**Background**
Drainage contractors and town sewer departments inspect main sewers from the manhole, because people should not enter them. They need a cable-tethered, wheeled camera crawler, with a powered cable reel on a trolley that takes the whole outfit from van to manhole. One operator runs it. About 200 outfits are needed a year.

**Goals**
- Inspect round sewers of 400 to 1,000 mm. From 400 to 600 mm the lens must stand within 10 mm of the pipe's centre.
- View the wall all round, and at least 100 degrees to each side of straight ahead. Show the way when reversing.
- Work 150 m from the manhole at 20 m/min, with 100 N of pull for the cable.
- Wind the cable in evenly with at least 150 N, and show the length paid out.
- Bring back a dead crawler by its cable, with up to 1,000 N. Wind the cable in without power.
- Run 4 hours on a 48 V battery.

**Constraints**
- Crawler: at most 850 mm long and 25 kg, through a 600 mm manhole.
- Stowed outfit: at most 1,100 x 500 x 1,000 mm and 75 kg.
- Hand loads: 200 N when the crawler is carried, 100 N across its nose, and 320 N at the trolley's handle on a kerb.
- Crawler sealed to IP68 at 10 m of water, in sewage and grit. The trolley works in rain.
- The operator's separate control unit rides on the trolley and takes 48 V from it.
- The maker has a general machine shop with sheet-metal, welding and assembly bays. Its suppliers cover castings, forgings, mouldings, extrusions, printing, gears, rubber, electronics and coatings.

---

**What the pipe and the cable demand**

1. *Loads.* I budget 20 kg for the crawler, so carrying it takes 20 x 9.81 = 196 N. The outfit's budget is 60 kg, and half of that on a kerb is 294 N, within the 320 N given.

2. *Tether voltage.* 200 m of cable with two 1 mm² cores has about 7 ohms there and back. At 48 V no more than 48² / (4 x 7) = 82 W could arrive, yet the two wheel motors alone take 2 x 2.2 A x 36 V = 158 W. An isolated converter therefore feeds 120 V. At 3.3 A, 120 - 3.3 x 7 = 97 V arrive, and a converter under the crawler's lid makes 36 V.

**Crawler in the pipe**

3. *Wheels set the camera height.* The 210 mm toothed tyres have coned outer shoulders and stand 252 mm wide. In a 400 mm pipe the shoulders put the pipe's centre 61.5 mm above the axles. The folded camera axis is at 60 mm.

4. *Drive.* A gearmotor is 102 mm long without its shaft, and the hull is 88 mm wide inside, so motors can't lie across it. Two lie lengthwise and turn the front axles through 2:1 bevels; a chain joins each side's rear axle. Single-start worm gears would also turn the corner, but would lock the wheels when a dead crawler is hauled.
   - The need is 100 N x 0.105 m / 2 = 5.3 Nm a side; each drive is rated at 9 Nm.
   - The whole 9 Nm on a rear wheel pulls its chain with 9 / 0.0167 = 540 N. 05B chain breaks at about 4.4 kN.
   - On a flat floor, with all 196 N on the outer edge of one tread, the outer 6002 bearing carries 196 x 55.5 / 23 = 473 N.

5. *Lift.* A single arm would pitch the camera by its own 60 degrees and use up tilt. Parallel arms and links, 252 mm between eyes, keep the head level and raise it 252 x (sin 66° - sin 6°) = 204 mm. Estimated masses need 3.5 x 9.81 x 0.251 + 1.5 x 9.81 x 0.125 = 10.5 Nm; the drive is rated at 18 Nm. The worm's lead angle of 4.8 degrees holds the head without a brake.

6. *Roll and tilt.* Roll is endless, through a 12-way slip ring, and tilt reaches 112 degrees each way. Roll has 0.9 Nm; a 1.8 kg camera 20 mm off balance needs 0.35 Nm. Tilt has 0.5 Nm, mostly for seal friction, which must be measured.

7. *Hoop.* A 12 x 6 mm stainless hoop guards the camera and is the carrying handle. 100 N across its tip acts 290 mm from the bracket: 29,000 / 2 / 133 mm³ = 109 MPa in each ground leg, against about 205 MPa yield.

**Reel that is also the trolley**

8. *Hanging the crawler.* Laid on a deck ahead of the 500 mm side plates, the 737 mm crawler would make 1,237 mm, over the limit. Hung nose up by its four axle carriers, it leaves a stowed length of about 930 mm. A sprung latch shuts behind the upper two.

9. *Frame.* Two 6 mm aluminium plates carry drum, traverse and handle between screwed cross bars. A welded frame would need machining afterwards to bring its bearing seats into line.

10. *Drum.* A 160 mm core, 210 mm wide, takes nine layers of 32 turns: 288 x 3.14 x 0.219 = 198 m. The full coil is 278 mm in diameter. 150 N there needs 21 Nm; the 150 W motor gives 27 Nm through 36:1 and a 2:1 chain. A clutch, a spring-applied brake and a 200 mm hand crank complete it. Cranking against 200 N takes 200 x 139 / 200 = 139 N, plus the drag of the motor and gearbox, which turn along. A pawl holds the drum when the crank is let go.

11. *Even winding.* A second chain turns a self-reversing screw once per drum turn, moving the carriage one cable width, 6.5 mm. Its sheave measures 250 mm a turn.

12. *Handle at work.* Locked 90 degrees down, its flanged grip is the roller that leads the tether into the manhole. 200 N square to it puts 58 Nm on one locking pin: 58 / 0.022 = 2.6 kN, or 52 MPa in its 8 mm section. Bending beyond its sleeve governs: 2,640 x 3.75 / 50 = 198 MPa, close to the yield of 303, so a harder pin must be chosen.

**Making 200 a year**

- Hull, lid, head and camera fork: milled 6061. 200 a year is few for casting tools, and solid metal has no pores to leak. Pockets have cutter radii.
- Axles, carriers, neck and trunnions: turned, with a carrier's or neck's spigot and bearing seats in one chucking.
- Side plates, flanges, arms, links and anchor eye: laser cut, then drilled, countersunk or reamed where they need it.
- Bars and rods: sawn, most with threads in their ends.
- Chain guards and the tether's saddle: printed PA12, since they have undercuts.
- Tyres: compression moulded and bonded to turned hubs.
- Bought: motors, bearings, seals, chains, bevels, worm wheel, reversing screw, slip rings, optics, converters and battery.

**Wires through turning joints**

- The tether's feed, CAN and video pass the drum's slip ring and hollow shaft to a sealed socket under the winding.
- A flexible lead runs from the lid to the head. Camera wires pass the hollow roll spindle and one tilt trunnion.
- The stop button, main switch and brake-release switch lie in one contactor's coil, which cuts drum and tether together.

**Assembly and service**

1. Build the axle cartridges, the motor bulkhead and the worm drive with its shim aside.
2. Lower the wheel drives into the hull, put in the axle shims, push the axles into their gears and lay the chains. Fit worm drive, lift shaft and board.
3. Close the lid and test for leaks. Add arms, links, head, hoop and wheels.
4. Build the reel on the far plate, with the drum chain and its guards. Then add the near plate, the anchor eye, the outer chain with its guards, and the crank.
5. Fit the box and battery, then hang the crawler and fit the latch.

For service, the drum motor slides in slots to tighten its chain, and an idler slides for the traverse chain. The camera comes off with two screws.

**Check against the brief**

- Pipes of 400 to 1,000 mm: met. Lens centred from 400 to 600 mm: met, and up to about 770 mm. At 1,000 mm it stands 120 mm low.
- View: the angles are met, with endless roll and 112 degrees of tilt, but the hoop's legs hide narrow strips of the pipe's floor. Raising or lowering the head must give a second look past them; how far is to be tested. A tail camera shows the way back.
- 150 m: met, with 200 m on the drum.
- 20 m/min: met at 48 V. The wheels give 32, but the nearly empty drum pays out only 42 rpm x 3.14 x 0.167 m = 22 m/min; at 150 m its third layer gives 42 x 3.14 x 0.193 = 25, and so 20 down to 38 V. On a low battery that is to be tested.
- 100 N of pull: the drives give 171 N; grip on wet pipe, which must reach 100 / 186 = 0.54 of the weight, is to be tested, and the tread changed if it slips.
- Winding pull: met, 27 / 0.139 = 194 N rated. Even winding: 6.5 mm a turn leaves nothing for the cable's tolerance; how nine layers lie is to be tested, and the screw's lead lengthened if turns climb. Length: measured at the sheave, but the control unit has to show it.
- 1,000 N haul: the cable and connector are rated at 4.4 kN; back-driving the dead wheels is to be tested. The cable must be hauled clear of the handle's grip, whose locking pin is near its yield at 200 N there. The reel gives only about 200 N, so a separately anchored hand winch for 1,000 N, with a cable grip, has to come with the outfit and wait in the van; the grip's hold on the cable's jacket at 1,000 N is to be tested.
- Winding without power: possible with the crank, once the brake is released by hand; the force with the motor's drag is to be tested.
- Four hours: 48 x 12 / 4 = 144 W on average; to be tested on real runs.
- Crawler: 737 mm long, met; its 252 x 235 mm section passes the manhole. About 19 kg estimated, to be weighed.
- Stowed size: about 930 x 440 x 870 mm, met without the control unit, whose size on the rails has still to be checked.
- Outfit mass: 60 kg budgeted, but the pieces add up to nearer 67 kg, which leaves 8 of the 75 kg allowed for the control unit and additions; to be weighed. The limit on a kerb is missed: half of 67 kg is 329 N, over the 320 N given even before the control unit is on its rails. At most 2 x 320 / 9.81 = 65 kg may stay with the unit aboard, so 2 kg and the weight of the unit and all additions must come off, first from drum flanges and box front. How thin these can be has to be worked out once the unit's weight is known.
- Hand loads: hoop met, at 109 MPa for 100 N across and at most 100 x 48 / 72 = 67 MPa for 200 N along it, against 205. Each handle arm sees 160 x 255 / 676 = 60 MPa; the complete handle is to be proof-loaded.
- IP68 at 10 m, and rain: to be tested. So is the life of the paired lip seals in sewage and grit.
- Control unit: supply met, by a fused 48 V socket. The unit rests on two slotted rails; two 25 mm buckle straps round both rails hold it there, with their ends tucked in, away from the drum.

Trade-offs, of which I accept only the second:
- There is no wheel brake. The trolley is estimated to shift at 210 N, so the controller stops at 200 N, a thin margin that lighter parts will narrow. The force must then be measured, and the stop set between it and the 150 N needed. The crank has no such stop, so a slotted anchor eye under the front base bar takes a 25 mm strap. The castors' axle leaves no room for a hand to thread it on site, so the strap stays looped in the eye, with its free end tied up to a hanger fork for the road. Tied to a firm point before work, it holds the trolley back from the manhole.
- The drum is no hoist; the crawler goes down on a rope.
- The latch must be held up by hand while the crawler comes off. A catch must hold it open until the leaving crawler trips it, to leave both hands for the 19 kg; its shape and its trip have to be worked out.
- The flanges' 80 mm holes would let a hand in as they turn, so both flanges have clear covers. The reel's rear is open, and the moving carriage comes within 7 mm of a handle arm. Hands must stay clear. A guard round the carriage and the reel's rear has to be worked out.

The model that follows doesn't have the latch's catch, this guard, the lighter parts, the harder pin, the winch with its grip or the straps yet, and they hold up its release.

design.py (build123d, millimetres) builds the pieces and their assembly, and ends with product, the parts list, where each made piece names the folder of its shop programs. Its other words: bodies: what moves as one, the first standing still; joins: how the copies of a body hold; joints: a tree, each at 0 in the pose drawn; after: joints that move first; holds_by: the pair that keeps a setting, or hand, or load; stops: copies that meet at the end of a range; loops: pins that close a linkage; couples: gears, screws, belts and cables; springs: their two ends; cables: drawn only; order: each copy with the way it comes from, and how far; show: about six seconds of the product at work; stands: false if it is held, hung or bolted down; comes_out: pulls right out; yearly: how many are made in a year; spec: the ratings, loads, sizes and flows of such a product; turn: leaves its place by turning; drives: what moves each axis; tools: tool points with their payload. Part 1 of 7:

FILE: design.py
"""Tethered sewer camera crawler, hung on its powered reel trolley."""

from functools import cache
from math import acos, atan, atan2, cos, degrees, dist, hypot, pi, radians, sin, sqrt, tan

from build123d import *


# ---------------------------------------------------------------- standards and fits
PITCH = {2: 0.4, 2.5: 0.45, 3: 0.5, 4: 0.7, 5: 0.8, 6: 1, 8: 1.25}  # ISO metric coarse
FREE_HOLE = {2: 2.4, 2.5: 2.9, 3: 3.4, 4: 4.5, 5: 5.5, 6: 6.6}  # ISO 273 medium
CAP_HEAD = {2: 3.8, 2.5: 4.5, 3: 5.5, 4: 7, 5: 8.5, 6: 10}  # ISO 4762
HEX_KEY = {2: 1.5, 2.5: 2, 3: 2.5, 4: 3, 5: 4, 6: 5}
BEARINGS = {6002: (15, 32, 9), 6005: (25, 47, 12), 6801: (12, 21, 5), 6804: (20, 32, 7), 6900: (10, 22, 6), 6902: (15, 28, 7)}
KEYS = {3: (3, 1.8, 1.4), 4: (4, 2.5, 1.8), 5: (5, 3, 2.3), 8: (7, 4, 3.3)}  # DIN 6885: height, depth in shaft, depth in hub
K6, PRESS, SLIP, RUN = 0.01, 0.03, 0.03, 0.06  # on the shaft's diameter: bearing seat, press, spigot, running fit
M7, BUSH_PRESS, LEAD_IN = 0.01, 0.04, 0.4  # under a bearing's size, where its outer ring is pressed in; over a polymer bush's seat; chamfer
CORD, GLAND_DEPTH, GLAND_WIDTH = 1.5, 1.15, 2.1  # small O-rings, squeezed by 23%
TRACK_D, TRACK_L, SEAL_D, SEAL_W, SEAL_PAIR = 18, 11, 26, 4, 9  # two lip seals back to back, with grease between, on a hardened sleeve
CHAIN_PITCH, ROLLER_D, CHAIN_GAP, CHAIN_W, LINK_H = 8, 5, 3, 8.6, 7.1  # ISO 606 05B
FLOAT, AXLE_SHIM, WORM_SHIM, SCREW_SHIM = 0.1, (25, 35, 0.3), (14, 20, 0.5), (16, 22, 1)  # a bearing pair's end float, set by the choice of a DIN 988 shim

# ---------------------------------------------------------------- crawler: X forward, Y left, Z up, origin between the axles
BODY_L, BODY_W, BODY_R, BELLY, DECK, LID_T = 356, 110, 10, -28, 94, 8
WALL, FLOOR, ROOM_R = 11, -24, 14
SIDE, NOSE = BODY_W / 2, BODY_L / 2
LID_PITCH, LID_INSET, LID_SEAL = 40, 4, (BODY_L - 2 * WALL + 5, BODY_W - 2 * WALL + 5, ROOM_R + 2.5)
LID_PLUG, BRICK, BRICK_X = (-75, 25), (57.9, 61, 12.7), -120
BRICK_BOLTS = [(BRICK_X + x, y) for x in (-24.15, 24.15) for y in (-25.4, 25.4)]  # the half brick's standard holes
TAIL_SOCKET, TAIL_CAMERA, TAIL_VALVE = (0, 8), (0, 64), (28, 38)  # y and z on the tail

WHEELBASE, TYRE_D, TREAD_ROOT_D, TYRE_TEETH, HUB_D = 268, 210, 182, 30, 146
HUB_HOLE_D, HUB_HOLE_R, HUB_BOLT_R, HUB_WEB = 28, 41, 19, 8
WHEEL_SEAT, FLANGE_FOOT = 53, 34  # out from the body's side
WHEEL_TEETH, FRONT_TURN = 13, 7  # sprocket teeth; where the front wheels' keys point
REAR_TURN = FRONT_TURN - 3.5 * 360 / WHEEL_TEETH
CARRIER_D, CARRIER_SPIGOT, CARRIER_BOLT_R, CARRIER_DEPTH = 40, 36, 24, 9
AXLE_END_D, AXLE_SHOULDER, SPROCKET_W, BEVEL_W, CLIP_T = 12, -11, 12, 14, 1.2
DRIVE_KEY, TRAILING_KEY, WHEEL_KEY = (-23.5, 22), (-17, 10), (43, 16)  # middle and length
BEVEL_M, BEVEL_TEETH, PINION_TEETH = 1.5, 30, 15
MOTOR_Y, MOTOR_BOLT_R, MOTOR_PLATE_T, MOTOR_PLATE_BOLT, MOTOR_PLATE_PIN = 16.5, 13, 4, (26, 22), (12, 22)
BULKHEAD_X, BULKHEAD_T, BULKHEAD_W, BULKHEAD_FOOT, SHELF, TOE_H, TOE_BOLT = 99, 20, 66, -16.5, 44, 9, 21
BULKHEAD_PIN, DIAMOND_SHANK, DIAMOND_LAND = (4, 8), 3, 0.8  # a round and a diamond pin locate each of the bulkhead's two joints
PIN_SEATS = (BULKHEAD_PIN[0] - PRESS, DIAMOND_SHANK - PRESS)
MOTOR_FACE = BULKHEAD_X - BULKHEAD_T / 2 - MOTOR_PLATE_T
SPROCKET_Z, TEETH_Z = AXLE_SHOULDER - SPROCKET_W, 6.5
CHAIN_Y, WEAR_STRIP, SHOE, SHOE_PITCH, SHOE_PIN_L = SIDE + SPROCKET_Z + TEETH_Z, (230, 10, 3), (20, 10, 11), 9, 35
BOARD_POSTS_X, BOARD_POST_Y, BOARD_LIFT = (11, BULKHEAD_X), 17, 8
MAIN_BOARD, MAIN_BOARD_T = (132, 68, 71), 2.4  # length, width, x of its middle
MAIN_PLUGS = {"converter": (-51, -27), "tether": (36, -28), "rear camera": (-59, -6), "potentiometer": (-59, 6), "lift": (-44, 28), "right": (-16, -28), "left": (-16, 28), "head": (60, 0)}

ARM_PIVOT, LINK_PIVOT, LINK_L, REST_ANGLE, LIFT_RANGE = (-22, 62), (2, 40), 252, 6, 60
LINK_T, LINK_W, ARM_W, LINK_Y, ARM_Y = 6, 19, 22, 59, 68
ARM_KNEES, KEEPER_PITCH, SQUARE = ((44, 28), (186, 52)), 14, 10  # the arm's bends, from its pivot
REACH = (LINK_L * cos(radians(REST_ANGLE)), LINK_L * sin(radians(REST_ANGLE)))
KEEPER_ANGLE = degrees(atan2(ARM_KNEES[0][1], ARM_KNEES[0][0]))
ARM_CLAMP = (2, (SQUARE - SLIP) / 2 + 12)
CLAMP_FLAT_W, CLAMP_FLAT_Y, CLAMP_FLAT_R = 8, 13, 1.5  # the flat that the clamp screw's hole starts on
BOSS_SPIGOT, BOSS_BOLT_R = 32, 21
POST_D, JOURNAL_D, BUSH_D, CAP_T, END_PLAY = 14, 10, 12, 3.5, 0.3
ARM_JOURNAL = LINK_T + 0.3  # takes an arm of the thickest plate; the posts' shoulders guide the head
WORM_M, WORM_D, WORM_L, WORM_WHEEL_TEETH, WORM_WHEEL_W = 1.5, 18, 26, 30, 12
WORM_Z = ARM_PIVOT[1] - (WORM_D + WORM_M * WORM_WHEEL_TEETH) / 2
WORM_LEAD, WORM_ANGLE = pi * WORM_M, degrees(atan(WORM_M / WORM_D))
HOUSING_BACK, HOUSING_FRONT, HOUSING_W, HOUSING_H, THRUST_W = -30, 38, 46, 27, 5.5  # from the worm's middle
WORM_SEAT, WORM_FLOOR = -HOUSING_BACK - THRUST_W, -HOUSING_BACK + FLOAT + WORM_SHIM[2]
HOUSING_BOLTS, PLATE_BOLT_Y, POT_Y, POT_BOLT_X = [(x, y) for x in (-16, -1) for y in (-17.3, 17.3)], 19.5, 19, 21

HOOP_W, HOOP_T, HOOP_R, HOOP_BACK, HOOP_TIP, HOOP_Z, HOOP_BOLTS_X = 12, 6, 48, 180, 498, -4, (186, 201)
HOOP_SLOT, HOOP_SEAT_L = 11.6, 29  # the bracket's slots, and how far the legs are ground to fit them
CHIN_L, CHIN_H, CHIN_CHAMFER, CHIN_SUNK, CHIN_BOLTS = 30, 34, 2, 16, [(y, z) for y in (-22, 22) for z in (-9, 9)]

# Head: origin on the camera's axis, in the front face of the head block.
HEAD_AT = (264, 0, 60)
HEAD_L, HEAD_W, LAMP_Z, LAMP_L, LAMP_H, LOWER_LAMP_L, LAMP_PITCH = 55, 60, 53, 90, 33, 26, 28
HEAD_ROOM, HEAD_ROOM_Z, HEAD_LEDGE, HEAD_FRONT = (36, 89, 6), 16.5, 17, 6
HEAD_SEAL = (HEAD_ROOM[0] + 4.4, HEAD_ROOM[1] + 4.4, HEAD_ROOM[2] + 2.2)
HEAD_COVER_BOLTS = [(y, z) for y in (-24.3, 24.3) for z in (-31, -3, 25)] + [(y, LAMP_Z) for y in (-33, 33)]
MOUNT_BOLTS, RING_BOLT_Y = [(-13.5, 29), (13.5, 29), (-12, -21), (12, -21)], 8.5
HEAD_VALVE_X, LAMP_WIRE_X, LED_BAR = -24, -20, (78, 22, 9)
NECK_D, NECK_L, NECK_BOLTS = 38, 28, [(23, a) for a in (25, 155, 205, 335)]
SPINDLE_FACE, SPINDLE_KEY = 38, (-7.5, 8)
PILOT_D, PILOT_L, PILOT_LOCK, PILOT_SEAL, INSERT_D, INSERT_L, INSERT_PRESS = 22, 13, 3.6, 10, 12, 8, 0.09  # the camera plugs onto the spindle
STEP_D, STEP_L, SEAL_RAMP = 26, 6.6, 0.7  # the lock screws lie in a wider step, so that the O-ring passes clear of their holes and meets a 30 degree ramp
CAN_D, HEAD_BOARD, HEAD_BOARD_BOLTS = 22, (34, 24, 47.5), [(-13, -8.5), (13, -8.5)]
HEAD_PLUGS = {"lift lead": (0, -1.3), "slip ring": (-6.2, 7), "motor": (7.4, 7), "upper lamps": (-4, -8), "lower lamps": (4, -8)}
GEAR_M, ROLL_TEETH, SMALL_TEETH, TILT_TEETH = 0.8, 40, 20, 45
ROLL_MOTOR_Z = GEAR_M * (ROLL_TEETH + SMALL_TEETH) / 2

# Camera: origin where the tilt axis crosses the roll axis.
TILT_X, TILT_RANGE = 138, 112
TILT_STOP_R, TILT_STOP_D, MAGNET_X, MOTOR_ROOM = 13.5, 3, -30, (-81, -52)
FORK_BACK, FORK_FRONT, FORK_W, FORK_H, FORK_GAP, FORK_CROTCH = SPINDLE_FACE - TILT_X, 29, 72, 68, 49, -48
COVER_LAND, COVER_CROWN, CROWN_W, CAP_L = 2.5, 8.5, 56, 14
COVER_BOLTS = [(x, z) for x in (-94, -35.5, 23) for z in (-31, 31)]
CHEEK_ROOM, CHEEK_ROOM_X, CHEEK_FLOOR, CHEEK_BOSS, BOARD_PAD = (112, 48, 8), -35, 28.5, 33.5, 31
CHEEK_SEAL = (CHEEK_ROOM[0] + 4.4, CHEEK_ROOM[1] + 4.4, CHEEK_ROOM[2] + 2.2)
IDLER_X = -GEAR_M * TILT_TEETH
TILT_MOTOR_X = IDLER_X - GEAR_M * (TILT_TEETH + SMALL_TEETH) / 2
GEAR_Y, GEAR_W, SMALL_BOLT_R = 34.3, 3.5, 5.5
CAMERA_BOARD, CAMERA_BOARD_BOLTS = (54, 46, -45), [(x, z) for x in (-22, 22) for z in (-19.5, 19.5)]
CAMERA_PLUGS = {"slip ring": (-22.5, 9.7), "motor": (-22.5, -3.6), "right lamp": (-22.5, -13.2), "left lamp": (22.5, -10), "module": (22.5, 4.5)}
CAP_BOLTS, CHEEK_LAMP_Y, CHEEK_LED_Z, FORK_VALVE_X, VALVE_BOSS = [(30, -27), (30, 27)], 33, 12, -76, 2
EYE_W, EYE_H, EYE_FRONT, EYE_BACK, BEZEL_T, EYE_BORE, LENS_HOLE = 48, 52, 36, 38, 5, 36, 18
GLASS_D, GLASS_T, GLASS_SEAL = 25.4, 3, 20  # the one-inch window, and the bore of its O-ring
RETAINER_D, RETAINER_PITCH, RETAINER_THREAD, RETAINER_BORE, RETAINER_T, RETAINER_SLOT = 27, 1, 4.5, 21, 3, (2, 1)  # the window's ring nut
GLASS_SEAT = BEZEL_T - RETAINER_T - GLASS_T
BEZEL_BOLTS, MODULE_BOLT_R = [(y, z) for y in (-19, 19) for z in (-21, 21)], 15.7
LED_RING, LED_RING_WIRE = (30, 42, 2), (15, 6)  # bore, outside and depth of the lamp round the lens

# ---------------------------------------------------------------- trolley: x from the side plates' front edge, z from the floor
DRUM_X, DRUM_Z, PLATE_Y, PLATE_T = 250, 282, 156, 6
# On the side plate, from the drum's axis.
PLATE_FOOT, PLATE_SHOULDER, PLATE_PEAK, WAIST, WAIST_R, SCALLOP, SCALLOP_R = -245, 256, (117, 294), 163, 146, 258, 205
RIM_W, SPOKE_W, UPRIGHT_W, SPOKE_ANGLE, SPOKE_RISE, PLATE_HUB_R, WINDOW_TOP, WINDOW_FOOT, WINDOW_TIP = 30, 36, 32, 30, 62, 66, 195, -210, 193
BASE_V, BASE_T = -235, 12
FRONT_BASE, MIDDLE_BASE, REAR_BASE = (-200, 100, (-36, 1, 39)), (0, 50, (-15.5, 15.5)), (220, 50, (-15, 16))  # middle, width, screws
TOP_BAR_U, TOP_BAR_V, TOP_BAR_PITCH, RAIL_Y = 115.5, 275, 16, 65
BOX_BAR_T, BOX_BAR_H, BOX_BAR_SCREWS_V = 12, 40, (211, 226)
GUARD_RODS, GUIDE_ROD, REAR_ROD, ROD_D = [(-153, 149), (152, -149), (-185, -104)], (144, 231), (228, 231), 12
HOUSING_SQUARE, RING_SQUARE, MONITOR_BOLTS = 71, 23, [(u, v) for u in (-10.5, 10.5) for v in (185, 248)]
MONITOR_POST = (32, 16, 176, 260)  # wide, thick, from, to
LOBE_HOLE = (167, 258)
FOOT_X, FOOT_Y = (80, 466), 138
ANCHOR_EYE, ANCHOR_SLOT, ANCHOR_BOLTS = (-22, 36, 44), (-11, 28, 6), [(26, -12), (26, 12)]  # its ends and width; middle, length and width of the slot for a 25 mm strap
BASE_UNDER, BASE_TOP = DRUM_Z + BASE_V - BASE_T / 2, DRUM_Z + BASE_V + BASE_T / 2

FLANGE_D, FLANGE_T, DRUM_W, FLANGE_HOLE_D, FLANGE_HOLE_R, DRUM_TURN = 410, 5, 210, 80, 126, 45
CORE_D, CORE_WALL, STAY_D, DRUM_HUB_BOLT_R, DRUM_SHOULDER, DRUM_HUB_T = 160, 3, 10, 38, 95, 5
STAY_R, DRUM_FACE = (CORE_D - STAY_D) / 2 - CORE_WALL - 1, DRUM_W / 2 + FLANGE_T
STAY_DRAW, CORE_PIN_R, CORE_PIN_TURN, CORE_NOTCH, HAND_HOLE, HAND_HOLE_OFFSET = 1, 78, 53, (4.1, 5), 50, -12
FLANGE_COVER = (162, 350, 1.5)  # bore, outside and thickness
RATCHET_D, RATCHET_ROOT_D, RATCHET_TEETH, RATCHET_HOOK, RATCHET_T, RATCHET_Y = 80, 66, 18, 2, 8, PLATE_Y + PLATE_T + 1  # a tooth's tip leads its root by the hook's degrees
RATCHET_BORE, RATCHET_FLATS, RATCHET_WASHER = 24, 18, (15, 28, 2.5)
PAWL_PIVOT, PAWL_GAP, PAWL_OUT, PAWL_POST_D, PAWL_BORE, PAWL_STOP = (78, 0), 65, 25, 16, 12, (6, 14)  # angles of the gap that it falls into and of its rest
SCREW_SPROCKET_Y = RATCHET_Y + RATCHET_T + RATCHET_WASHER[2]  # the traverse's chain runs outside the far plate, out of the carriage's way
CRANK_Y, CRANK_HUB_L, CRANK_R, CRANK_KEY, LEAD_SLOT = SCREW_SPROCKET_Y + SPROCKET_W, 22, 200, 28, (8, 34, 18)
TETHER_D, COIL_D, TETHER_HOLE_Y = 6.5, 278, -70
SOCKET_FLAT_R, SOCKET_FLAT_L, SOCKET_THREAD, SOCKET_TAPPED, PLUG_L, TETHER_BEND_R = 12, 32, 6, 9, 44, 22  # the tether's inner end
FIRST_LAYER_R = (CORE_D + TETHER_D) / 2
TETHER_BEND = (-sqrt((FIRST_LAYER_R - TETHER_BEND_R) ** 2 - TETHER_BEND_R**2), -TETHER_BEND_R)  # centre of the arc from the plug into the first layer
NEAR_BEARING_Y, FAR_BEARING_Y, DRUM_CHAIN_Y, SCREW_CHAIN_Y, DRUM_KEYS = 118, 142.5, 121, SCREW_SPROCKET_Y + SPROCKET_W / 2, ((-106, 18), (113.5, 32))
REEL_MOTOR, REEL_MOTOR_Y, SADDLE_Y, REEL_BOLT_R, DRUM_TEETH, REEL_TEETH = (-195, -161.5), 100, -85, 26, 30, 15  # 86 links apart
REEL_FEET_X, MOTOR_KEY, DRUM_SHIM_T, BRAKE_SWITCH, BRAKE_SWITCH_AT = (-24, 24), (24, 12), 0.5, (20, 10, 6.4), (25, 12.5)
MOTOR_TRAVEL, HEEL_GAP, HEEL_W, HEEL_H, STAND_WASHER = (-6, 2), 8, 10, 14, (5.3, 15, 2)  # the motor slides forward to take up the drum's chain, and back to let it on
LEAD_SCREW, SCREW_TEETH, SCREW_KEY, SCREW_SET_Z, SCREW_HOLE = (128, 193.4), 18, 10, 9.5, 17  # 78 links round drum, tensioner and screw
TENSIONER, TENSIONER_TRAVEL, TENSIONER_TEETH, TENSIONER_POST_D = (0, 74), [(0, 66), (0, 108)], 17, 16  # where it stands with a new chain, and the ends of its way up the far plate's spoke
T_SLOT, T_NUT, T_NUT_TONGUE = 6.2, (10, 10, 4), (5.7, 10, 4)  # DIN 508 M5 x 6, with room for the coat
GUARD_WALL, GUARD_GAP, GUARD_ROOM = 1.5, 2, 10.4
DRUM_GUARD_POSTS = {"upper": [(-71, -11), (-209, -158)], "lower": [(-50, -81), (-141, -143)]}
SCREW_GUARD_POSTS, SCREW_GUARD_FOOT = {"upper": [(-36, 83), (85, 208)], "lower": [(10, -50), (125, 124)]}, 14.5
NEAR_CLIPS, FAR_CLIPS, CLIP_EYE = [(-75, 105), (-115, 128)], [(80, 232), (-95, 232), (-200, 188)], 5  # cable clips
CABLE_Y, TRAVERSE, CARRIAGE_T, CARRIAGE_GAP, CARRIAGE_TIE, NUT_BOLT_R = -45, (DRUM_W - TETHER_D) / 2, 10, 10, (156, 212), 15
CARRIAGE_FACE = CARRIAGE_GAP + CARRIAGE_T
COUNTER, COUNTER_D, COUNTER_W, POLE_RING = (200, 158), 79.6, 14, (38, 50, 2)  # the measuring wheel, at the tether's centre line
ROLLER_R, ROLLER_ANGLE, ROLLER_TRAVEL, ROLLER_PIN_D, ROLLER_SPRING_L = 25, 95, (-0.8, 6), 8, 40

HANDLE_PIVOT, HANDLE_ANGLE, HANDLE_FOLD, HANDLE_L, HANDLE_W, HANDLE_Y = (213, 174), 45, 120, 290, 26, 139.5
RUNG_AT, HANDLE_BAR_AT, HANDLE_SLOT, STOP_AT, BRACKET_T, STOP_D = 129, (66, 83), (93, 116), 35, 10, 10
LOCK_AT, LOCK_DISC_R, LOCK_PIN_D, LOCK_HOLE = 22, 30, 8, 8.2
HANDLE_WORK = 90  # locked so far down, its grip is the roller that leads the tether into the manhole, 208 behind the feet
GRIP_D, GRIP_FLANGE_D, GRIP_SOCKET = 40, 82, 16

BOX_DEPTH, BOX_W, BOX_FOOT, BOX_TOP, SHEET, PANEL_T, BOX_FLOOR = 96, 320, 62, 525, 2, 10, 72
BOX_BOLTS_Y, LOWER_BAR_BOLTS_Y, FLOOR_W = (-120, -45, 45, 120), (-100, 0, 100), 303
CONTROLS = {"Stop button": (-49, -122, 22, 48), "Speed knob": (-49, -48, 10, 32), "Mode knob": (-49, 42, 10, 32), "Main switch": (-49, 106, 22, 48), "Power lamp": (-30, -4, 8, 20)}  # x, y, bush, window under it
FUSE_AT, SOCKET_AT = (-69, 482), (-69, 437)
BATTERY, STRAP_Z, STRAP_BOLT_Y, PAD_T = (66, 220, 150), 170, 128, 3
REEL_BOARD, REEL_BOARD_BOLTS, BOX_GLANDS = (130, 90, 330), [(y, z) for y in (-59, 59) for z in (-39, 39)], [(-130, 445), (-135, 205), (130, 445)]
REEL_PLUGS = {"supply": (57, 14), "speed": (40, 38), "mode": (24, 38), "lamp": (9, 38), "control": (-16, 38), "encoder": (-44, 38), "converter": (28, -37), "slip ring": (45, -38), "motor": (-8, -37),
              "motor encoder": (-28, -38), "tether watch": (59, -19), "switched": (-4, 18), "charger": (15, 7), "charge": (27, 7)}
BOOSTER, BOOSTER_AT, BOOSTER_PITCH = (26, 78, 100), (-114, 382), 70  # the tether's supply
CONTACTOR, CONTACTOR_AT, CONTACTOR_EAR = (50, 40, 44), (112, 330), 28
KICK_STRIP, KICK_Z, KICK_BOLTS_Y = (12, 5), 67, (-140, 0, 140)
CASTOR_X, CASTOR_D, CASTOR_W, CASTOR_BORE, CASTOR_Y, CASTOR_BOLT_X = -46, 70, 24, 15, 107, 28

HANG_X, HANG_Z, FORK_Y, HANGER_T, HANGER_BOLTS_Z = -217.5, 368, 60, 15, (-48, -4)  # where the crawler hangs
HANGER_LIP, HANGER_RAMP, HANGER_TIP, HANGER_FLARE = 10, 25, 44, (14, 6.5)
LATCH_PIVOT, LATCH_Y, LATCH_T, LATCH_W, LATCH_PLATE, LATCH_BLOCK_Y, LATCH_BLOCK_BOLTS = (2, 535), 79, 5, 16, (-117, 30, 12), 71.5, (-19, -29)
SPRING_X, SPRING_FOOT, ANCHOR_GROOVE = -139, -42, 7  # the latch's spring
LATCH_RAMP, LATCH_NOSE, LATCH_OPEN = 35, 72, 15
LATCH_STOP, LATCH_STOP_PIN, LATCH_CLAW_W = (70, -4), (8, 24), 12  # on the upper forks, from the carrier's seat
TIP = 10  # the trolley is wheeled by its handle, tipped forward on its castors


# ---------------------------------------------------------------- features
UP, DOWN, AHEAD, ASTERN, LEFT, RIGHT = (0, 0, 1), (0, 0, -1), (1, 0, 0), (-1, 0, 0), (0, 1, 0), (0, -1, 0)
SIDES = (-1, 1)
BASE = (Align.CENTER, Align.CENTER, Align.MIN)
ROOF = (Align.CENTER, Align.CENTER, Align.MAX)
CUT = Mode.SUBTRACT


def facing(point, normal=UP, x_dir=None):
    """A place on a face, with its z out of the metal."""
    return Location(Plane(point, x_dir=x_dir or (LEFT if normal[0] else AHEAD), z_dir=normal))


def polar(r, angle, centre=(0, 0)):
    return centre[0] + r * cos(radians(angle)), centre[1] + r * sin(radians(angle))


def ring(r, count, z=0, first=45):
    return [Pos(*polar(r, first + 360 * k / count), z) for k in range(count)]


def square(pitch):
    return [(u, v) for u in (-pitch / 2, pitch / 2) for v in (-pitch / 2, pitch / 2)]


def each(frames, spots):
    return [frame * spot for frame in frames for spot in spots]


def flipped(frames):
    return each(frames, [Rot(180, 0, 0)])


def spun(points):
    """A solid turned about Z from its half section of (r, z), or (r, z, chamfer) corners."""
    corners = []
    for before, here, after in zip(points[-1:] + points[:-1], points, points[1:] + points[:1]):
        corner = Vector(here[0], 0, here[1])
        toward = [(Vector(p[0], 0, p[1]) - corner).normalized() for p in (before, after)]
        corners += [corner + way * here[2] for way in toward] if len(here) > 2 else [corner]
    return Solid.revolve(Face(Wire.make_polygon(corners)), 360, Axis.Z)


def turned(*points, mode=Mode.ADD):
    add(spun(list(points)), mode=mode)


def sink(places, *points):
    with Locations(*places):
        turned((0, 0), *points, (0, points[-1][1]), mode=CUT)


def bored(places, *steps):
    """A stepped hole: (diameter, depth) from the face, or (diameter, depth, lead-in)."""
    points, top = [], 0
    for d, depth, *lead in steps:
        points += [(d / 2 + lead[0], -top), (d / 2, -top - lead[0])] if lead else [(d / 2, -top)]
        points.append((d / 2, -depth))
        top = depth
    sink(places, *points)


def drilled(places, d, depth):
    bored(places, (d, depth))


def tapped(places, d, depth):
    """A blind thread, with the tapping drill two pitches deeper."""
    bored(places, (d, depth), (d - PITCH[d], depth + 2 * PITCH[d]))


def countersunk(places, d, depth):
    """For ISO 10642."""
    sink(places, (1.12 * d, 0), (FREE_HOLE[d] / 2, FREE_HOLE[d] / 2 - 1.12 * d), (FREE_HOLE[d] / 2, -depth))


def counterbored(places, d, sunk, depth):
    """For ISO 4762."""
    bored(places, (CAP_HEAD[d] + (1 if d > 3 else 0.5), sunk), (FREE_HOLE[d], depth))


def sealed_seat(places, d, depth, *more):
    """The bore for a spigot, with the recess for the O-ring round its root."""
    bored(places, (d + 2 * GLAND_WIDTH, GLAND_DEPTH), (d, depth, 0.3), *more)


def wire_way(places, d, depth):
    """Behind a potted lamp, whose back squeezes an O-ring round it."""
    bored(places, (7.2, GLAND_DEPTH), (d, depth))


def cord_groove(place, path, width=2, depth=GLAND_DEPTH):
    length, across, r = path
    with BuildSketch(place) as groove:
        RectangleRounded(length + width, across + width, r + width / 2)
        RectangleRounded(length - width, across - width, r - width / 2, mode=CUT)
    extrude(groove.sketch, amount=-depth, mode=CUT)


def on_shaft(d, width, z):
    """Where a key lies: on the floor of its seat, on the shaft's +x side."""
    return facing((d / 2 - KEYS[width][1], 0, z), AHEAD, UP)


def key_seat(d, width, z, length):
    with BuildSketch(on_shaft(d, width, z)) as seat:
        SlotOverall(length, width)
    extrude(seat.sketch, amount=d / 2, mode=CUT)


def keyway(d, width):
    Box(d / 2 + KEYS[width][2], width + SLIP, 200, align=(Align.MIN, Align.CENTER, Align.CENTER), mode=CUT)


def tooth(module, teeth, backlash, shift=0):
    """Root, pitch point and tip of one involute flank, as (radius, half angle); 20 degrees pressure angle."""
    pitch_r = module * teeth / 2
    base_r = pitch_r * cos(radians(20))

    def involute(r):
        angle = acos(min(base_r / r, 1))
        return tan(angle) - angle

    half = (pi * module - 2 * backlash + 4 * shift * tan(radians(20))) / (4 * pitch_r) + involute(pitch_r)
    return [(r, degrees(half - involute(r))) for r in (pitch_r - 1.25 * module + 0.8 * shift, pitch_r + shift / 2, pitch_r + module + min(shift, module / 2))]


def gear_face(module, teeth, backlash, shift=0):
    flank, step = tooth(module, teeth, backlash, shift), 360 / teeth
    with BuildSketch() as gear:
        with BuildLine():
            for k in range(teeth):
                rising, falling = ([polar(r, k * step + side * a) for r, a in flank] for side in SIDES)
                ThreePointArc(*rising)
                ThreePointArc(rising[2], polar(flank[2][0], k * step), falling[2])
                ThreePointArc(*falling)
                Line(falling[0], polar(flank[0][0], (k + 1) * step - flank[0][1]))
        make_face()
    return gear.sketch


def strip(points, width):
    """A flat bar with round ends along a bent line."""
    with BuildSketch() as bar:
        for a, b in zip(points, points[1:]):
            with Locations(((a[0] + b[0]) / 2, (a[1] + b[1]) / 2)):
                SlotCenterToCenter(dist(a, b), width, rotation=degrees(atan2(b[1] - a[1], b[0] - a[0])))
    return bar.sketch


def lugs(points, r):
    """A plate whose edge runs r outside these points."""
    with BuildSketch() as plate:
        Polygon(*points, align=None)
        offset(amount=r)
    return plate.sketch


def near(vertices, *points):
    return [min(vertices, key=lambda v: dist((v.X, v.Y), p)) for p in points]


# ---------------------------------------------------------------- standard parts
def hex_socket(top, across, depth):
    with BuildSketch(Plane.XY.offset(top)) as socket:
        RegularPolygon(across / 2, 6, major_radius=False)
    extrude(socket.sketch, amount=-depth, mode=CUT)


@cache
def cap_screw(d, length):
    with BuildPart() as screw:
        turned((0, -length), (d / 2, -length, 0.12 * d), (d / 2, 0), (CAP_HEAD[d] / 2, 0), (CAP_HEAD[d] / 2, d, 0.1 * d), (0, d))
        hex_socket(d, HEX_KEY[d], 0.55 * d)
    return screw.part


@cache
def flat_screw(d, length):
    with BuildPart() as screw:
        turned((0, -length), (d / 2, -length, 0.1 * d), (d / 2, -0.62 * d), (1.12 * d, 0), (0, 0))
        hex_socket(0, 0.62 * d, 0.44 * d)
    return screw.part


@cache
def button_screw(d, length):
    with BuildPart() as screw:
        turned((0, -length), (d / 2, -length, 0.12 * d), (d / 2, 0), (0.95 * d, 0), (0.95 * d, 0.08 * d), (0.86 * d, 0.22 * d), (0.39 * d, 0.55 * d), (0, 0.55 * d))
        hex_socket(0.55 * d, 0.6 * d, 0.35 * d)
    return screw.part


@cache
def set_screw(d, length):
    with BuildPart() as screw:
        turned((0, -length), (d / 2, -length, 0.12 * d), (d / 2, 0), (0, 0))
        hex_socket(0, d / 2, 0.39 * length)
    return screw.part


@cache
def sleeve(bore, outside, length):
    """Washers, spacers and bushes."""
    with BuildPart() as piece:
        Cylinder(outside / 2, length, align=BASE)
        Hole(bore / 2)
    return piece.part


def bush(bore, seat, length):
    """A polymer bush, whose bore is oversize by as much as its seat closes it."""
    return sleeve(bore + BUSH_PRESS, seat + BUSH_PRESS, length)


@cache
def dowel(d, length):
    with BuildPart() as pin:
        turned((0, 0), (d / 2, 0, 0.1 * d), (d / 2, length, 0.1 * d), (0, length))
    return pin.part


@cache
def diamond_pin(d, length):
    """Its shank is pressed in up to the shoulder. The head below is relieved to two lands on y, so that its hole may lie off along x."""
    head, shank, half = (d - SLIP) / 2, DIAMOND_SHANK / 2, length / 2
    with BuildPart() as pin:
        turned((0, 0), (head, 0, 0.1 * d), (head, half), (shank, half), (shank, length, 0.1 * d), (0, length))
        with BuildSketch():
            Circle(d)
            flank = [(DIAMOND_LAND / 2, -head), (0.35 * d, 0), (DIAMOND_LAND / 2, head)]
            Polygon(*flank, *[(-x, -y) for x, y in flank], align=None, mode=CUT)
            Rectangle(DIAMOND_LAND, 2 * d, mode=CUT)
        extrude(amount=half, mode=CUT)
    return pin.part


@cache
def thin_nut(d, across, height):
    with BuildPart() as nut:
        with BuildSketch():
            RegularPolygon(across / 2, 6, major_radius=False)
            Circle(d / 2, mode=CUT)
        extrude(amount=height)
    return nut.part


@cache
def inner_ring(number):
    bore, outside, width = BEARINGS[number]
    shoulder = bore / 2 + 0.16 * (outside - bore)
    with BuildPart() as race:
        turned((bore / 2, 0, 0.3), (shoulder, 0), (shoulder, width), (bore / 2, width, 0.3))
    return race.part


@cache
def outer_ring(number):
    bore, outside, width = BEARINGS[number]
    inside = bore / 2 + 0.16 * (outside - bore) + 0.3
    with BuildPart() as race:
        turned((inside, 0.3), (outside / 2 - 2, 0.3), (outside / 2 - 2, 0), (outside / 2, 0, 0.3), (outside / 2, width, 0.3), (outside / 2 - 2, width), (outside / 2 - 2, width - 0.3), (inside, width - 0.3))
    return race.part


@cache
def o_ring(bore, cord=CORD):
    with BuildPart() as seal:
        Torus((bore + cord) / 2, cord / 2)
    return seal.part


@cache
def cord_ring(path, cord):
    """An O-ring laid in a groove with round corners."""
    with BuildPart() as seal:
        with BuildSketch(mode=Mode.PRIVATE) as track:
            RectangleRounded(*path)
        with BuildSketch(Plane.YZ):
            with Locations((path[1] / 2, 0)):
                Circle(cord / 2)
        sweep(path=track.sketch.wire())
    return seal.part


@cache
def lip_seal():
    """Its lip and its open side face -z."""
    r, outer = TRACK_D / 2, SEAL_D / 2
    with BuildPart() as seal:
        turned((outer, 0), (outer, SEAL_W), (r + 0.6, SEAL_W), (r - 0.15, 1.4), (r + 0.5, 0.5), (r + 1.4, 0.5), (r + 1.4, 2.9), (outer - 1.2, 2.9), (outer - 1.2, 0))
    return seal.part


@cache
def key(width, length):
    with BuildPart() as piece:
        with BuildSketch():
            SlotOverall(length, width)
        extrude(amount=KEYS[width][0])
    return piece.part


@cache
def clip(groove, outside, mouth):
    with BuildPart() as piece:
        with BuildSketch():
            Circle(outside / 2)
            Circle(groove / 2, mode=CUT)
            Rectangle(outside, mouth, align=(Align.MIN, Align.CENTER), mode=CUT)
        extrude(amount=CLIP_T)
    return piece.part


def sprocket_r(teeth):
    return CHAIN_PITCH / 2 / sin(pi / teeth)


@cache
def sprocket(teeth, bore, hub, key_width, middle):
    """A gap lies on +x; the teeth stand at z = middle."""
    r = sprocket_r(teeth)
    with BuildPart() as wheel:
        with BuildSketch(Plane.XY.offset(middle)):
            Circle(r + 1.8)
            with PolarLocations(r, teeth):
                Circle(ROLLER_D / 2 + 0.1, mode=CUT)
                Polygon((-1, -2.4), (2.6, -3.9), (2.6, 3.9), (-1, 2.4), align=None, mode=CUT)
        extrude(amount=1.35, both=True)
        Cylinder(hub / 2, SPROCKET_W, align=BASE)
        Hole(bore / 2)
        if key_width:
            keyway(bore, key_width)
    return wheel.part


def tangents(wheels):
    """The straight runs round wheels of (centre, radius), listed counter-clockwise: the angle at which each run leaves its wheel, its start and its end."""
    runs = []
    for (here, r1), (there, r2) in zip(wheels, wheels[1:] + wheels[:1]):
        leave = degrees(atan2(there[1] - here[1], there[0] - here[0]) - acos((r1 - r2) / dist(here, there)))
        runs.append((leave, Vector(polar(r1, leave, here)), Vector(polar(r2, leave, there))))
    return runs


def chain_pins(first, second, span, turn, *idlers):
    """The pins of a chain round two sprockets on the x axis, the first at the origin with a gap at this angle; and where a gap of each sprocket lies.

    An idler is (centre, teeth), inside the run on -y.
    """
    sprockets = [((0, 0), first), *idlers, ((span, 0), second)]
    runs = tangents([(centre, sprocket_r(teeth)) for centre, teeth in sprockets])
    meets = [leave for leave, _, _ in runs[-1:] + runs[:-1]]
    wraps = [(leave - meet) % 360 * teeth / 360 for (_, teeth), meet, (leave, _, _) in zip(sprockets, meets, runs)]
    straight = sum((b - a).length for _, a, b in runs)
    links = 2 * round((sum(wraps) + straight / CHAIN_PITCH) / 2)
    start, pins, gaps = (turn - meets[0]) * first / 360 % 1, [], []
    for (centre, teeth), meet, wrap, (_, a, b) in zip(sprockets, meets, wraps, runs):
        run = (links - sum(wraps)) * (b - a).length / straight
        spots = [start + k for k in range(links) if start + k <= wrap + run]
        seated = [meet + at * 360 / teeth for at in spots if at <= wrap]
        pins += [Vector(polar(sprocket_r(teeth), angle, centre)) for angle in seated] + [a + (b - a) * ((at - wrap) / run) for at in spots if at > wrap]
        gaps.append(seated[-1])
        start = spots[-1] + 1 - wrap - run
    return pins, gaps


@cache
def chain(first, second, span, turn, *idlers):
    pins, _ = chain_pins(first, second, span, turn, *idlers)
    with BuildPart() as loop:
        with BuildSketch(Plane.XY.offset(CHAIN_GAP / 2)):
            with Locations(*[Location((a + b) / 2, degrees(atan2(b.Y - a.Y, b.X - a.X))) for a, b in zip(pins, pins[1:] + pins[:1])]):
                Rectangle(CHAIN_PITCH - 1, ROLLER_D + 0.4)
            with Locations(*pins):
                Circle(LINK_H / 2)
        extrude(amount=(CHAIN_W - CHAIN_GAP) / 2)
        mirror(about=Plane.XY)
        with Locations(*pins):
            Cylinder(ROLLER_D / 2, CHAIN_GAP)
    return loop.part


def bevel_teeth(teeth, mate):
    """Straight teeth whose cone has its apex at the origin and opens toward +z; a tooth lies on +x."""
    cone, r = atan2(teeth, mate), BEVEL_M * teeth / 2
    heel = Vector(r, 0, r / tan(cone))
    outward, back_r = Vector(cos(cone), 0, -sin(cone)), r / cos(cone)
    flank = [polar(*p) for p in tooth(BEVEL_M, teeth / cos(cone), 0.14)]
    flank.insert(0, (flank[0][0] - 0.5, flank[0][1]))
    section = [heel + outward * (u - back_r) + Vector(0, side * v, 0) for side in SIDES for u, v in flank[::side]]
    with PolarLocations(0, teeth):
        add(Solid.make_loft([Wire.make_polygon([p * share for p in section]) for share in (0.7, 1)]))
    root, under = heel - outward * 1.25 * BEVEL_M, heel - outward * 2.2 * BEVEL_M
    return (root.X * 0.69, root.Z * 0.69), (root.X * 1.01, root.Z * 1.01), (under.X * 1.01, under.Z * 1.01)


@cache
def bevel_wheel():
    back = SIDE + AXLE_SHOULDER - SPROCKET_W - MOTOR_Y
    with BuildPart() as wheel:
        toe, heel, under = bevel_teeth(BEVEL_TEETH, PINION_TEETH)
        turned((6, back - BEVEL_W), (10, back - BEVEL_W), (10, toe[1] + 1), (toe[0] - 0.6, toe[1] + 1), toe, heel, under, (under[0] - 1, back), (6, back))
        keyway(AXLE_END_D, 4)
    return wheel.part


PINION_SHOULDER = WHEELBASE / 2 - BULKHEAD_X - BULKHEAD_T / 2


@cache
def bevel_pinion():
    """Its shank runs in two 6902 bearings. The gearbox's shaft is a loose fit in it, and passes torque only."""
    shank, bore, back, floor = (15 + K6) / 2, (8 + RUN) / 2, PINION_SHOULDER + BULKHEAD_T, PINION_SHOULDER + 3
    with BuildPart() as wheel:
        toe, heel, _ = bevel_teeth(PINION_TEETH, BEVEL_TEETH)
        turned((0, toe[1]), toe, heel, (9.5, PINION_SHOULDER), (shank, PINION_SHOULDER), (shank, back, LEAD_IN), (bore, back, LEAD_IN), (bore, floor), (0, floor))
        with Locations((3.03, 0, floor)):  # the bore's flat takes the torque
            Box(1.2, 5.6, back - floor - LEAD_IN, align=(Align.MIN, Align.CENTER, Align.MIN))
    return wheel.part


@cache
def gearmotor(pilot, shaft, bolts, thread, *stages):
    """The case of a gearmotor or encoder: its face at z = 0, and stages of (diameter, length) behind it."""
    with BuildPart() as case:
        Cylinder(pilot / 2, 1.5, align=BASE)
        z = 0
        for d, length in stages:
            with Locations((0, 0, z)):
                Cylinder(d / 2, length, align=ROOF)
            z -= length
        drilled([Pos(0, 0, 1.5)], shaft + 0.1, 1.5 + shaft)
        drilled(ring(*bolts), thread, 2.4 * thread)
    return case.part


@cache
def motor_shaft(d, length, flats=1, plain=3):
    """With a flat on +x, or with two."""
    with BuildPart() as shaft:
        turned((0, 0.2 - d), (d / 2, 0.2 - d), (d / 2, length, 0.05 * d), (0, length))
        for k in range(flats):
            with Locations(Rot(0, 0, 180 * k) * Pos(d * (0.875 if flats == 1 else 5 / 6), 0, plain)):
                Box(d, d, length, align=BASE, mode=CUT)
    return shaft.part


@cache
def keyed_motor_shaft():
    with BuildPart() as shaft:
        add(motor_shaft(14, 31, flats=0))
        key_seat(14, 5, *MOTOR_KEY)
    return shaft.part


@cache
def fitting(thread, length, *steps, bore=0):
    """A threaded fitting: the thread runs down from z = 0, and steps of (diameter, top) stand above it."""
    points, z = [(bore / 2, -length), (thread / 2, -length, 0.5), (thread / 2, 0)], 0
    for d, top in steps:
        points += [(d / 2, z), (d / 2, top, min(0.6, (top - z) / 3))]
        z = top
    with BuildPart() as piece:
        turned(*points, (bore / 2, z))
    return piece.part


# ---------------------------------------------------------------- crawler: body and wheel drives
def on_side(side, x, z, y=SIDE):
    return facing((x, side * y, z), (0, side, 0))


def on_tail(y, z):
    return facing((-NOSE, y, z), ASTERN)


AXLES = [on_side(side, x, 0) for side in SIDES for x in (WHEELBASE / 2, -WHEELBASE / 2)]
BOSSES = [on_side(side, *ARM_PIVOT) for side in SIDES]
LID_BOLTS = [(k * LID_PITCH, side * (SIDE - LID_INSET)) for side in SIDES for k in range(-4, 5)] + [(end * (NOSE - LID_INSET), side * LID_PITCH / 2) for end in SIDES for side in SIDES]
PEDESTAL, AXLE_SEAT = WORM_Z - HOUSING_H / 2, CARRIER_DEPTH + FLOAT + AXLE_SHIM[2]


def make_body():
    with BuildPart() as body:
        with BuildSketch(Plane.XY.offset(BELLY)):
            RectangleRounded(BODY_L, BODY_W, BODY_R)
        extrude(amount=DECK - BELLY)
        chamfer(body.faces().sort_by(Axis.Z)[0].edges(), 2)
        with BuildSketch(Plane.XY.offset(FLOOR)):  # the room for drives and board
            RectangleRounded(BODY_L - 2 * WALL, BODY_W - 2 * WALL, ROOM_R)
        extrude(amount=DECK - FLOOR, mode=CUT)
        with BuildSketch(Plane.XY.offset(FLOOR)):  # pedestal of the worm drive
            with Locations((ARM_PIVOT[0] - 11, 0)):
                RectangleRounded(30, HOUSING_W, 3)
        extrude(amount=PEDESTAL - FLOOR)
        tapped([Pos(ARM_PIVOT[0] + x, y, PEDESTAL) for x, y in HOUSING_BOLTS], 4, 10)
        with BuildSketch(Plane.XY.offset(FLOOR)):  # pad of the wheel drives
            half_pad = [(BULKHEAD_X - 7, -20), (BULKHEAD_X + 7, -20), (BULKHEAD_X + TOE_BOLT + 3, -8)]
            add(lugs(half_pad + [(x, -y) for x, y in half_pad[::-1]], 3))
        extrude(amount=BULKHEAD_FOOT - FLOOR)
        tapped([Pos(BULKHEAD_X + x, 0, BULKHEAD_FOOT) for x in (0, TOE_BOLT)], 5, 7.7)
        drilled([Pos(BULKHEAD_X, side * MOTOR_Y, BULKHEAD_FOOT) for side in SIDES], 4, 6)
        cord_groove(Pos(0, 0, DECK), LID_SEAL, 2.5, 1.55)
        tapped([Pos(x, y, DECK) for x, y in LID_BOLTS], 3, 7)
        sealed_seat(AXLES, CARRIER_SPIGOT, AXLE_SEAT, (29, WALL))  # the lip holds the inner bearing and its shim
        tapped(each(AXLES, ring(CARRIER_BOLT_R, 6, 0, 0)), 3, 7.2)
        sealed_seat(BOSSES, BOSS_SPIGOT, WALL)
        tapped(each(BOSSES, ring(BOSS_BOLT_R, 4)), 3, 6)
        bored([on_side(side, *LINK_PIVOT) for side in SIDES], (POST_D, 1), (5, 7.6), (4.2, 9.2))
        tapped([facing((NOSE, y, HOOP_Z + z), AHEAD) for y, z in CHIN_BOLTS], 5, 7.3)
        for spot, thread in ((TAIL_SOCKET, 20), (TAIL_CAMERA, 24), (TAIL_VALVE, 8)):
            drilled([on_tail(*spot)], thread, WALL)
    return body.part

def make_lid():
    with BuildPart() as lid:
        with BuildSketch():
            RectangleRounded(BODY_L, BODY_W, BODY_R)
        extrude(amount=LID_T)
        with BuildSketch():
            with Locations((52, 0)):
                RectangleRounded(200, BODY_W - 2 * WALL - 6, ROOM_R)
        extrude(amount=3, mode=CUT)
        countersunk([Pos(x, y, LID_T) for x, y in LID_BOLTS], 3, LID_T)
        drilled([Pos(*LID_PLUG, LID_T)], 12, LID_T)
        tapped([facing((*p, 0), DOWN) for p in BRICK_BOLTS], 3, 4.5)  # the lid is the converter's heat sink
    return lid.part


def make_axle_carrier():
    """Holds two 6002 bearings and two lip seals."""
    spigot, nose = (CARRIER_SPIGOT - SLIP) / 2, FLANGE_FOOT - 1
    with BuildPart() as carrier:
        turned((16, 0.2 - CARRIER_DEPTH, LEAD_IN), (spigot, 0.2 - CARRIER_DEPTH, LEAD_IN), (spigot, 0), (28, 0), (28, 4, 0.5), (CARRIER_D / 2, 4), (CARRIER_D / 2, nose, 1),
               (SEAL_D / 2, nose, LEAD_IN), (SEAL_D / 2, nose - SEAL_PAIR), (11, nose - SEAL_PAIR), (11, 23), (16, 23))
        countersunk(ring(CARRIER_BOLT_R, 6, 4, 0), 3, 4)  # flush, for the hanger's forks to slide by
    return carrier.part


def stub_axle(hubs, inner_key):
    """z = 0 on the body's side."""
    seat, journal, groove, tip = (AXLE_END_D - SLIP) / 2, (15 + K6) / 2, AXLE_SHOULDER - hubs, WHEEL_SEAT - END_PLAY
    end = groove - CLIP_T - 2.3
    with BuildPart() as axle:
        turned((0, end), (seat, end, LEAD_IN), (seat, groove - CLIP_T - 0.05), (5, groove - CLIP_T - 0.05), (5, groove), (seat, groove), (seat, AXLE_SHOULDER), (journal, AXLE_SHOULDER, LEAD_IN),
               (journal, 0), (9.5, 0), (9.5, 14), (journal, 14), (journal, FLANGE_FOOT, LEAD_IN), (seat, FLANGE_FOOT), (seat, tip, LEAD_IN), (0, tip))
        key_seat(AXLE_END_D, 4, *inner_key)
        key_seat(AXLE_END_D, 4, *WHEEL_KEY)
        tapped([Pos(0, 0, tip)], 5, 10)
    return axle.part


def make_drive_axle():
    return stub_axle(SPROCKET_W + BEVEL_W, DRIVE_KEY)


def make_trailing_axle():
    return stub_axle(SPROCKET_W, TRAILING_KEY)


def make_seal_sleeve():
    """The lips' hardened track, pressed on with sealant after the bearing."""
    bore, r = (15 - K6) / 2, TRACK_D / 2
    with BuildPart() as track:
        turned((bore, 0, 0.3), (r, 0), (r, TRACK_L - 1.8), (r - 0.9, TRACK_L), (bore, TRACK_L))
    return track.part


def make_wheel_flange():
    """z = 0 on the face that the hub lies on."""
    foot = FLANGE_FOOT - WHEEL_SEAT
    with BuildPart() as flange:
        turned((6, foot, LEAD_IN), (25, foot, 1), (25, 0, LEAD_IN), (6, 0, LEAD_IN))
        keyway(AXLE_END_D, 4)
        tapped(ring(HUB_BOLT_R, 3, 0, 0), 5, 10.5)
        bored(ring(HUB_BOLT_R, 3, 0, 60), (6 - PRESS, -foot, 0.3))
    return flange.part


def make_hub():
    rim = HUB_D / 2 - 0.05
    with BuildPart() as hub:
        turned((8.05, 0, LEAD_IN), (61, 0), (68, -14), (rim, -14, 1), (rim, 17, 1), (69, 17), (60, HUB_WEB), (8.05, HUB_WEB, LEAD_IN))
        drilled(ring(HUB_HOLE_R, 6, HUB_WEB, 30), HUB_HOLE_D, HUB_WEB)
        counterbored(ring(HUB_BOLT_R, 3, HUB_WEB, 0), 5, 5, HUB_WEB)
        drilled(ring(HUB_BOLT_R, 3, HUB_WEB, 60), 6.1, HUB_WEB)
    return hub.part


TYRE_BACK, TYRE_FACE = -16, 18


def make_tyre():
    """Coned on the outside, to bear on a pipe's wall."""
    r, root, bore = TYRE_D / 2, TREAD_ROOT_D / 2, HUB_D / 2
    with BuildPart() as tyre:
        with BuildSketch(Plane.XY.offset(TYRE_BACK)):
            with PolarLocations(0, TYRE_TEETH):
                Polygon((bore + 2, -6), (root, -5.8), (r + 1, -3.2), (r + 1, 3.2), (root, 5.8), (bore + 2, 6), align=None)
        extrude(amount=TYRE_FACE - TYRE_BACK)
        turned((bore, TYRE_BACK), (r, TYRE_BACK, 1.5), (r, -2), (r - 5, 10), (r - 11, 14.5), (bore + 6, TYRE_FACE - 0.5), (bore, TYRE_FACE - 0.5), mode=Mode.INTERSECT)
        turned((bore, TYRE_BACK), (root, TYRE_BACK), (root, -2), (root - 4, 9), (bore + 7, TYRE_FACE), (bore, TYRE_FACE))
    return tyre.part


def both_sides(spot, z):
    return [Pos(side * spot[0], spot[1], z) for side in SIDES]


def make_motor_bulkhead():
    """Carries the pinions' bearings and the chain shoes, dowelled to the body's pad. The teeth mesh between its two screws.

    x across the crawler, y up, z = 0 in its middle.
    """
    half, ear, ear_under, face = BULKHEAD_W / 2, SIDE - WALL - 0.5, 35, BULKHEAD_T / 2
    with BuildPart() as bulkhead:
        with BuildSketch() as outline:
            edge = [(half, BULKHEAD_FOOT), (half, ear_under), (ear, ear_under), (ear, SHELF)]
            Polygon(*edge, *[(-x, y) for x, y in edge[::-1]], align=None)
            fillet(near(outline.vertices(), (-half, BULKHEAD_FOOT), (half, BULKHEAD_FOOT)), 8)
            fillet(near(outline.vertices(), (-half, ear_under), (half, ear_under)), 4.2)
        extrude(amount=face, both=True)
        with BuildSketch():  # the toe, under and between the pinions
            with Locations((0, BULKHEAD_FOOT)):
                Trapezoid(20, TOE_H, 56, align=(Align.CENTER, Align.MIN))
        extrude(amount=TOE_BOLT + 6)
        for end in SIDES:
            bored([facing((side * MOTOR_Y, 0, end * face), (0, 0, end)) for side in SIDES], (28, 7, LEAD_IN), (22, face))
        counterbored([facing((0, SHELF, 0), LEFT)], 5, 27, SHELF - BULKHEAD_FOOT)
        drilled([facing((0, BULKHEAD_FOOT, TOE_BOLT), RIGHT)], FREE_HOLE[5], TOE_H)
        for side, behind, d in zip(SIDES, flipped(both_sides(MOTOR_PLATE_PIN, -face)), PIN_SEATS):
            drilled([facing((side * MOTOR_Y, BULKHEAD_FOOT, 0), RIGHT)], d, -BULKHEAD_FOOT)
            drilled([behind], d, 5)
        tapped(flipped(both_sides(MOTOR_PLATE_BOLT, -face)), 5, 10)
        tapped([facing((side * BOARD_POST_Y, SHELF, 0), LEFT) for side in SIDES], 3, 7.5)
        for end, d in zip(SIDES, (4.1, 4)):
            drilled([facing((side * CHAIN_Y, SHELF, end * SHOE_PITCH / 2), LEFT) for side in SIDES], d, SHELF - ear_under + 1)
    return bulkhead.part


def make_drive_motor_plate():
    """x across the crawler, y up, z = 0 on the gearboxes' faces."""
    with BuildPart() as plate:
        with BuildSketch():
            with Locations((0, 6)):
                RectangleRounded(BULKHEAD_W, 44, 4)
        extrude(amount=MOTOR_PLATE_T)
        motors = both_sides((MOTOR_Y, 0), MOTOR_PLATE_T)
        drilled(motors, 19, MOTOR_PLATE_T)
        countersunk(each(motors, ring(MOTOR_BOLT_R, 4)), 3, MOTOR_PLATE_T)
        drilled(both_sides(MOTOR_PLATE_PIN, MOTOR_PLATE_T), 4, MOTOR_PLATE_T)
        drilled(both_sides(MOTOR_PLATE_BOLT, MOTOR_PLATE_T), FREE_HOLE[5], MOTOR_PLATE_T)
    return plate.part


def make_chain_shoe():
    """A screw sets it down on the chain's upper run, by up to 14 mm."""
    length, width, height = SHOE
    with BuildPart() as shoe:
        with BuildSketch(Plane.XZ) as outline:
            Rectangle(length, height, align=(Align.CENTER, Align.MIN))
            fillet(outline.vertices().group_by(Axis.Y)[0], 6)
        extrude(amount=width / 2, both=True)
        drilled([Pos(-SHOE_PITCH / 2, 0, height)], 4 - PRESS, height)
    return shoe.part


@cache
def wear_strip():
    """Under the chain's lower run."""
    with BuildPart() as piece:
        Box(*WEAR_STRIP, align=BASE)
    return piece.part


def bare_board(length, width, holes, hole_d, thickness=1.6):
    with BuildPart() as board:
        with BuildSketch():
            RectangleRounded(length, width, 3)
            with Locations(*holes):
                Circle(hole_d / 2, mode=CUT)
        extrude(amount=thickness)
    return board.part


MAIN_BOARD_BOLTS = [(x - MAIN_BOARD[2], side * BOARD_POST_Y) for x in BOARD_POSTS_X for side in SIDES]


def make_main_board():
    return bare_board(*MAIN_BOARD[:2], MAIN_BOARD_BOLTS, 3.2, MAIN_BOARD_T)


@cache
def half_brick():
    with BuildPart() as brick:
        with BuildSketch():
            RectangleRounded(*BRICK[:2], 3)
        extrude(amount=-BRICK[2])
        drilled([Pos(x - BRICK_X, y) for x, y in BRICK_BOLTS], FREE_HOLE[3], BRICK[2])
    return brick.part


@cache
def elbow_connector():
    with BuildPart() as plug:
        add(fitting(12, 12, (17, 3), (15, 17)))
        with Locations(facing((0, 0, 10), AHEAD)):
            turned((0, 0), (6, 0), (6, 18), (4.2, 30), (0, 30))
    return plug.part


# ---------------------------------------------------------------- crawler: lift
def make_worm_housing():
    """Origin in the middle of the worm. The radial bearings slide in the bore, so that the thrust bearings take the thrust.."""
    top = HOUSING_H / 2
    with BuildPart() as housing:
        with BuildSketch():
            with Locations(((HOUSING_BACK + HOUSING_FRONT) / 2, 0)):
                Rectangle(HOUSING_FRONT - HOUSING_BACK, HOUSING_W)
            RectangleRounded(36, 23, 3.5, mode=CUT)
        extrude(amount=top, both=True)
        bored([facing((HOUSING_BACK, 0, 0), ASTERN)], (BEARINGS[6900][1], WORM_FLOOR - HOUSING_BACK, LEAD_IN), (11, HOUSING_FRONT - HOUSING_BACK))
        counterbored([Pos(x, y, top) for x, y in HOUSING_BOLTS], 4, 5, HOUSING_H)
        tapped([facing((HOUSING_BACK, side * PLATE_BOLT_Y, 0), ASTERN) for side in SIDES], 3, 7)
        tapped([Pos(BOARD_POSTS_X[0] - ARM_PIVOT[0], side * BOARD_POST_Y, top) for side in SIDES] + [Pos(POT_BOLT_X, POT_Y, top)], 3, 7.5)
    return housing.part
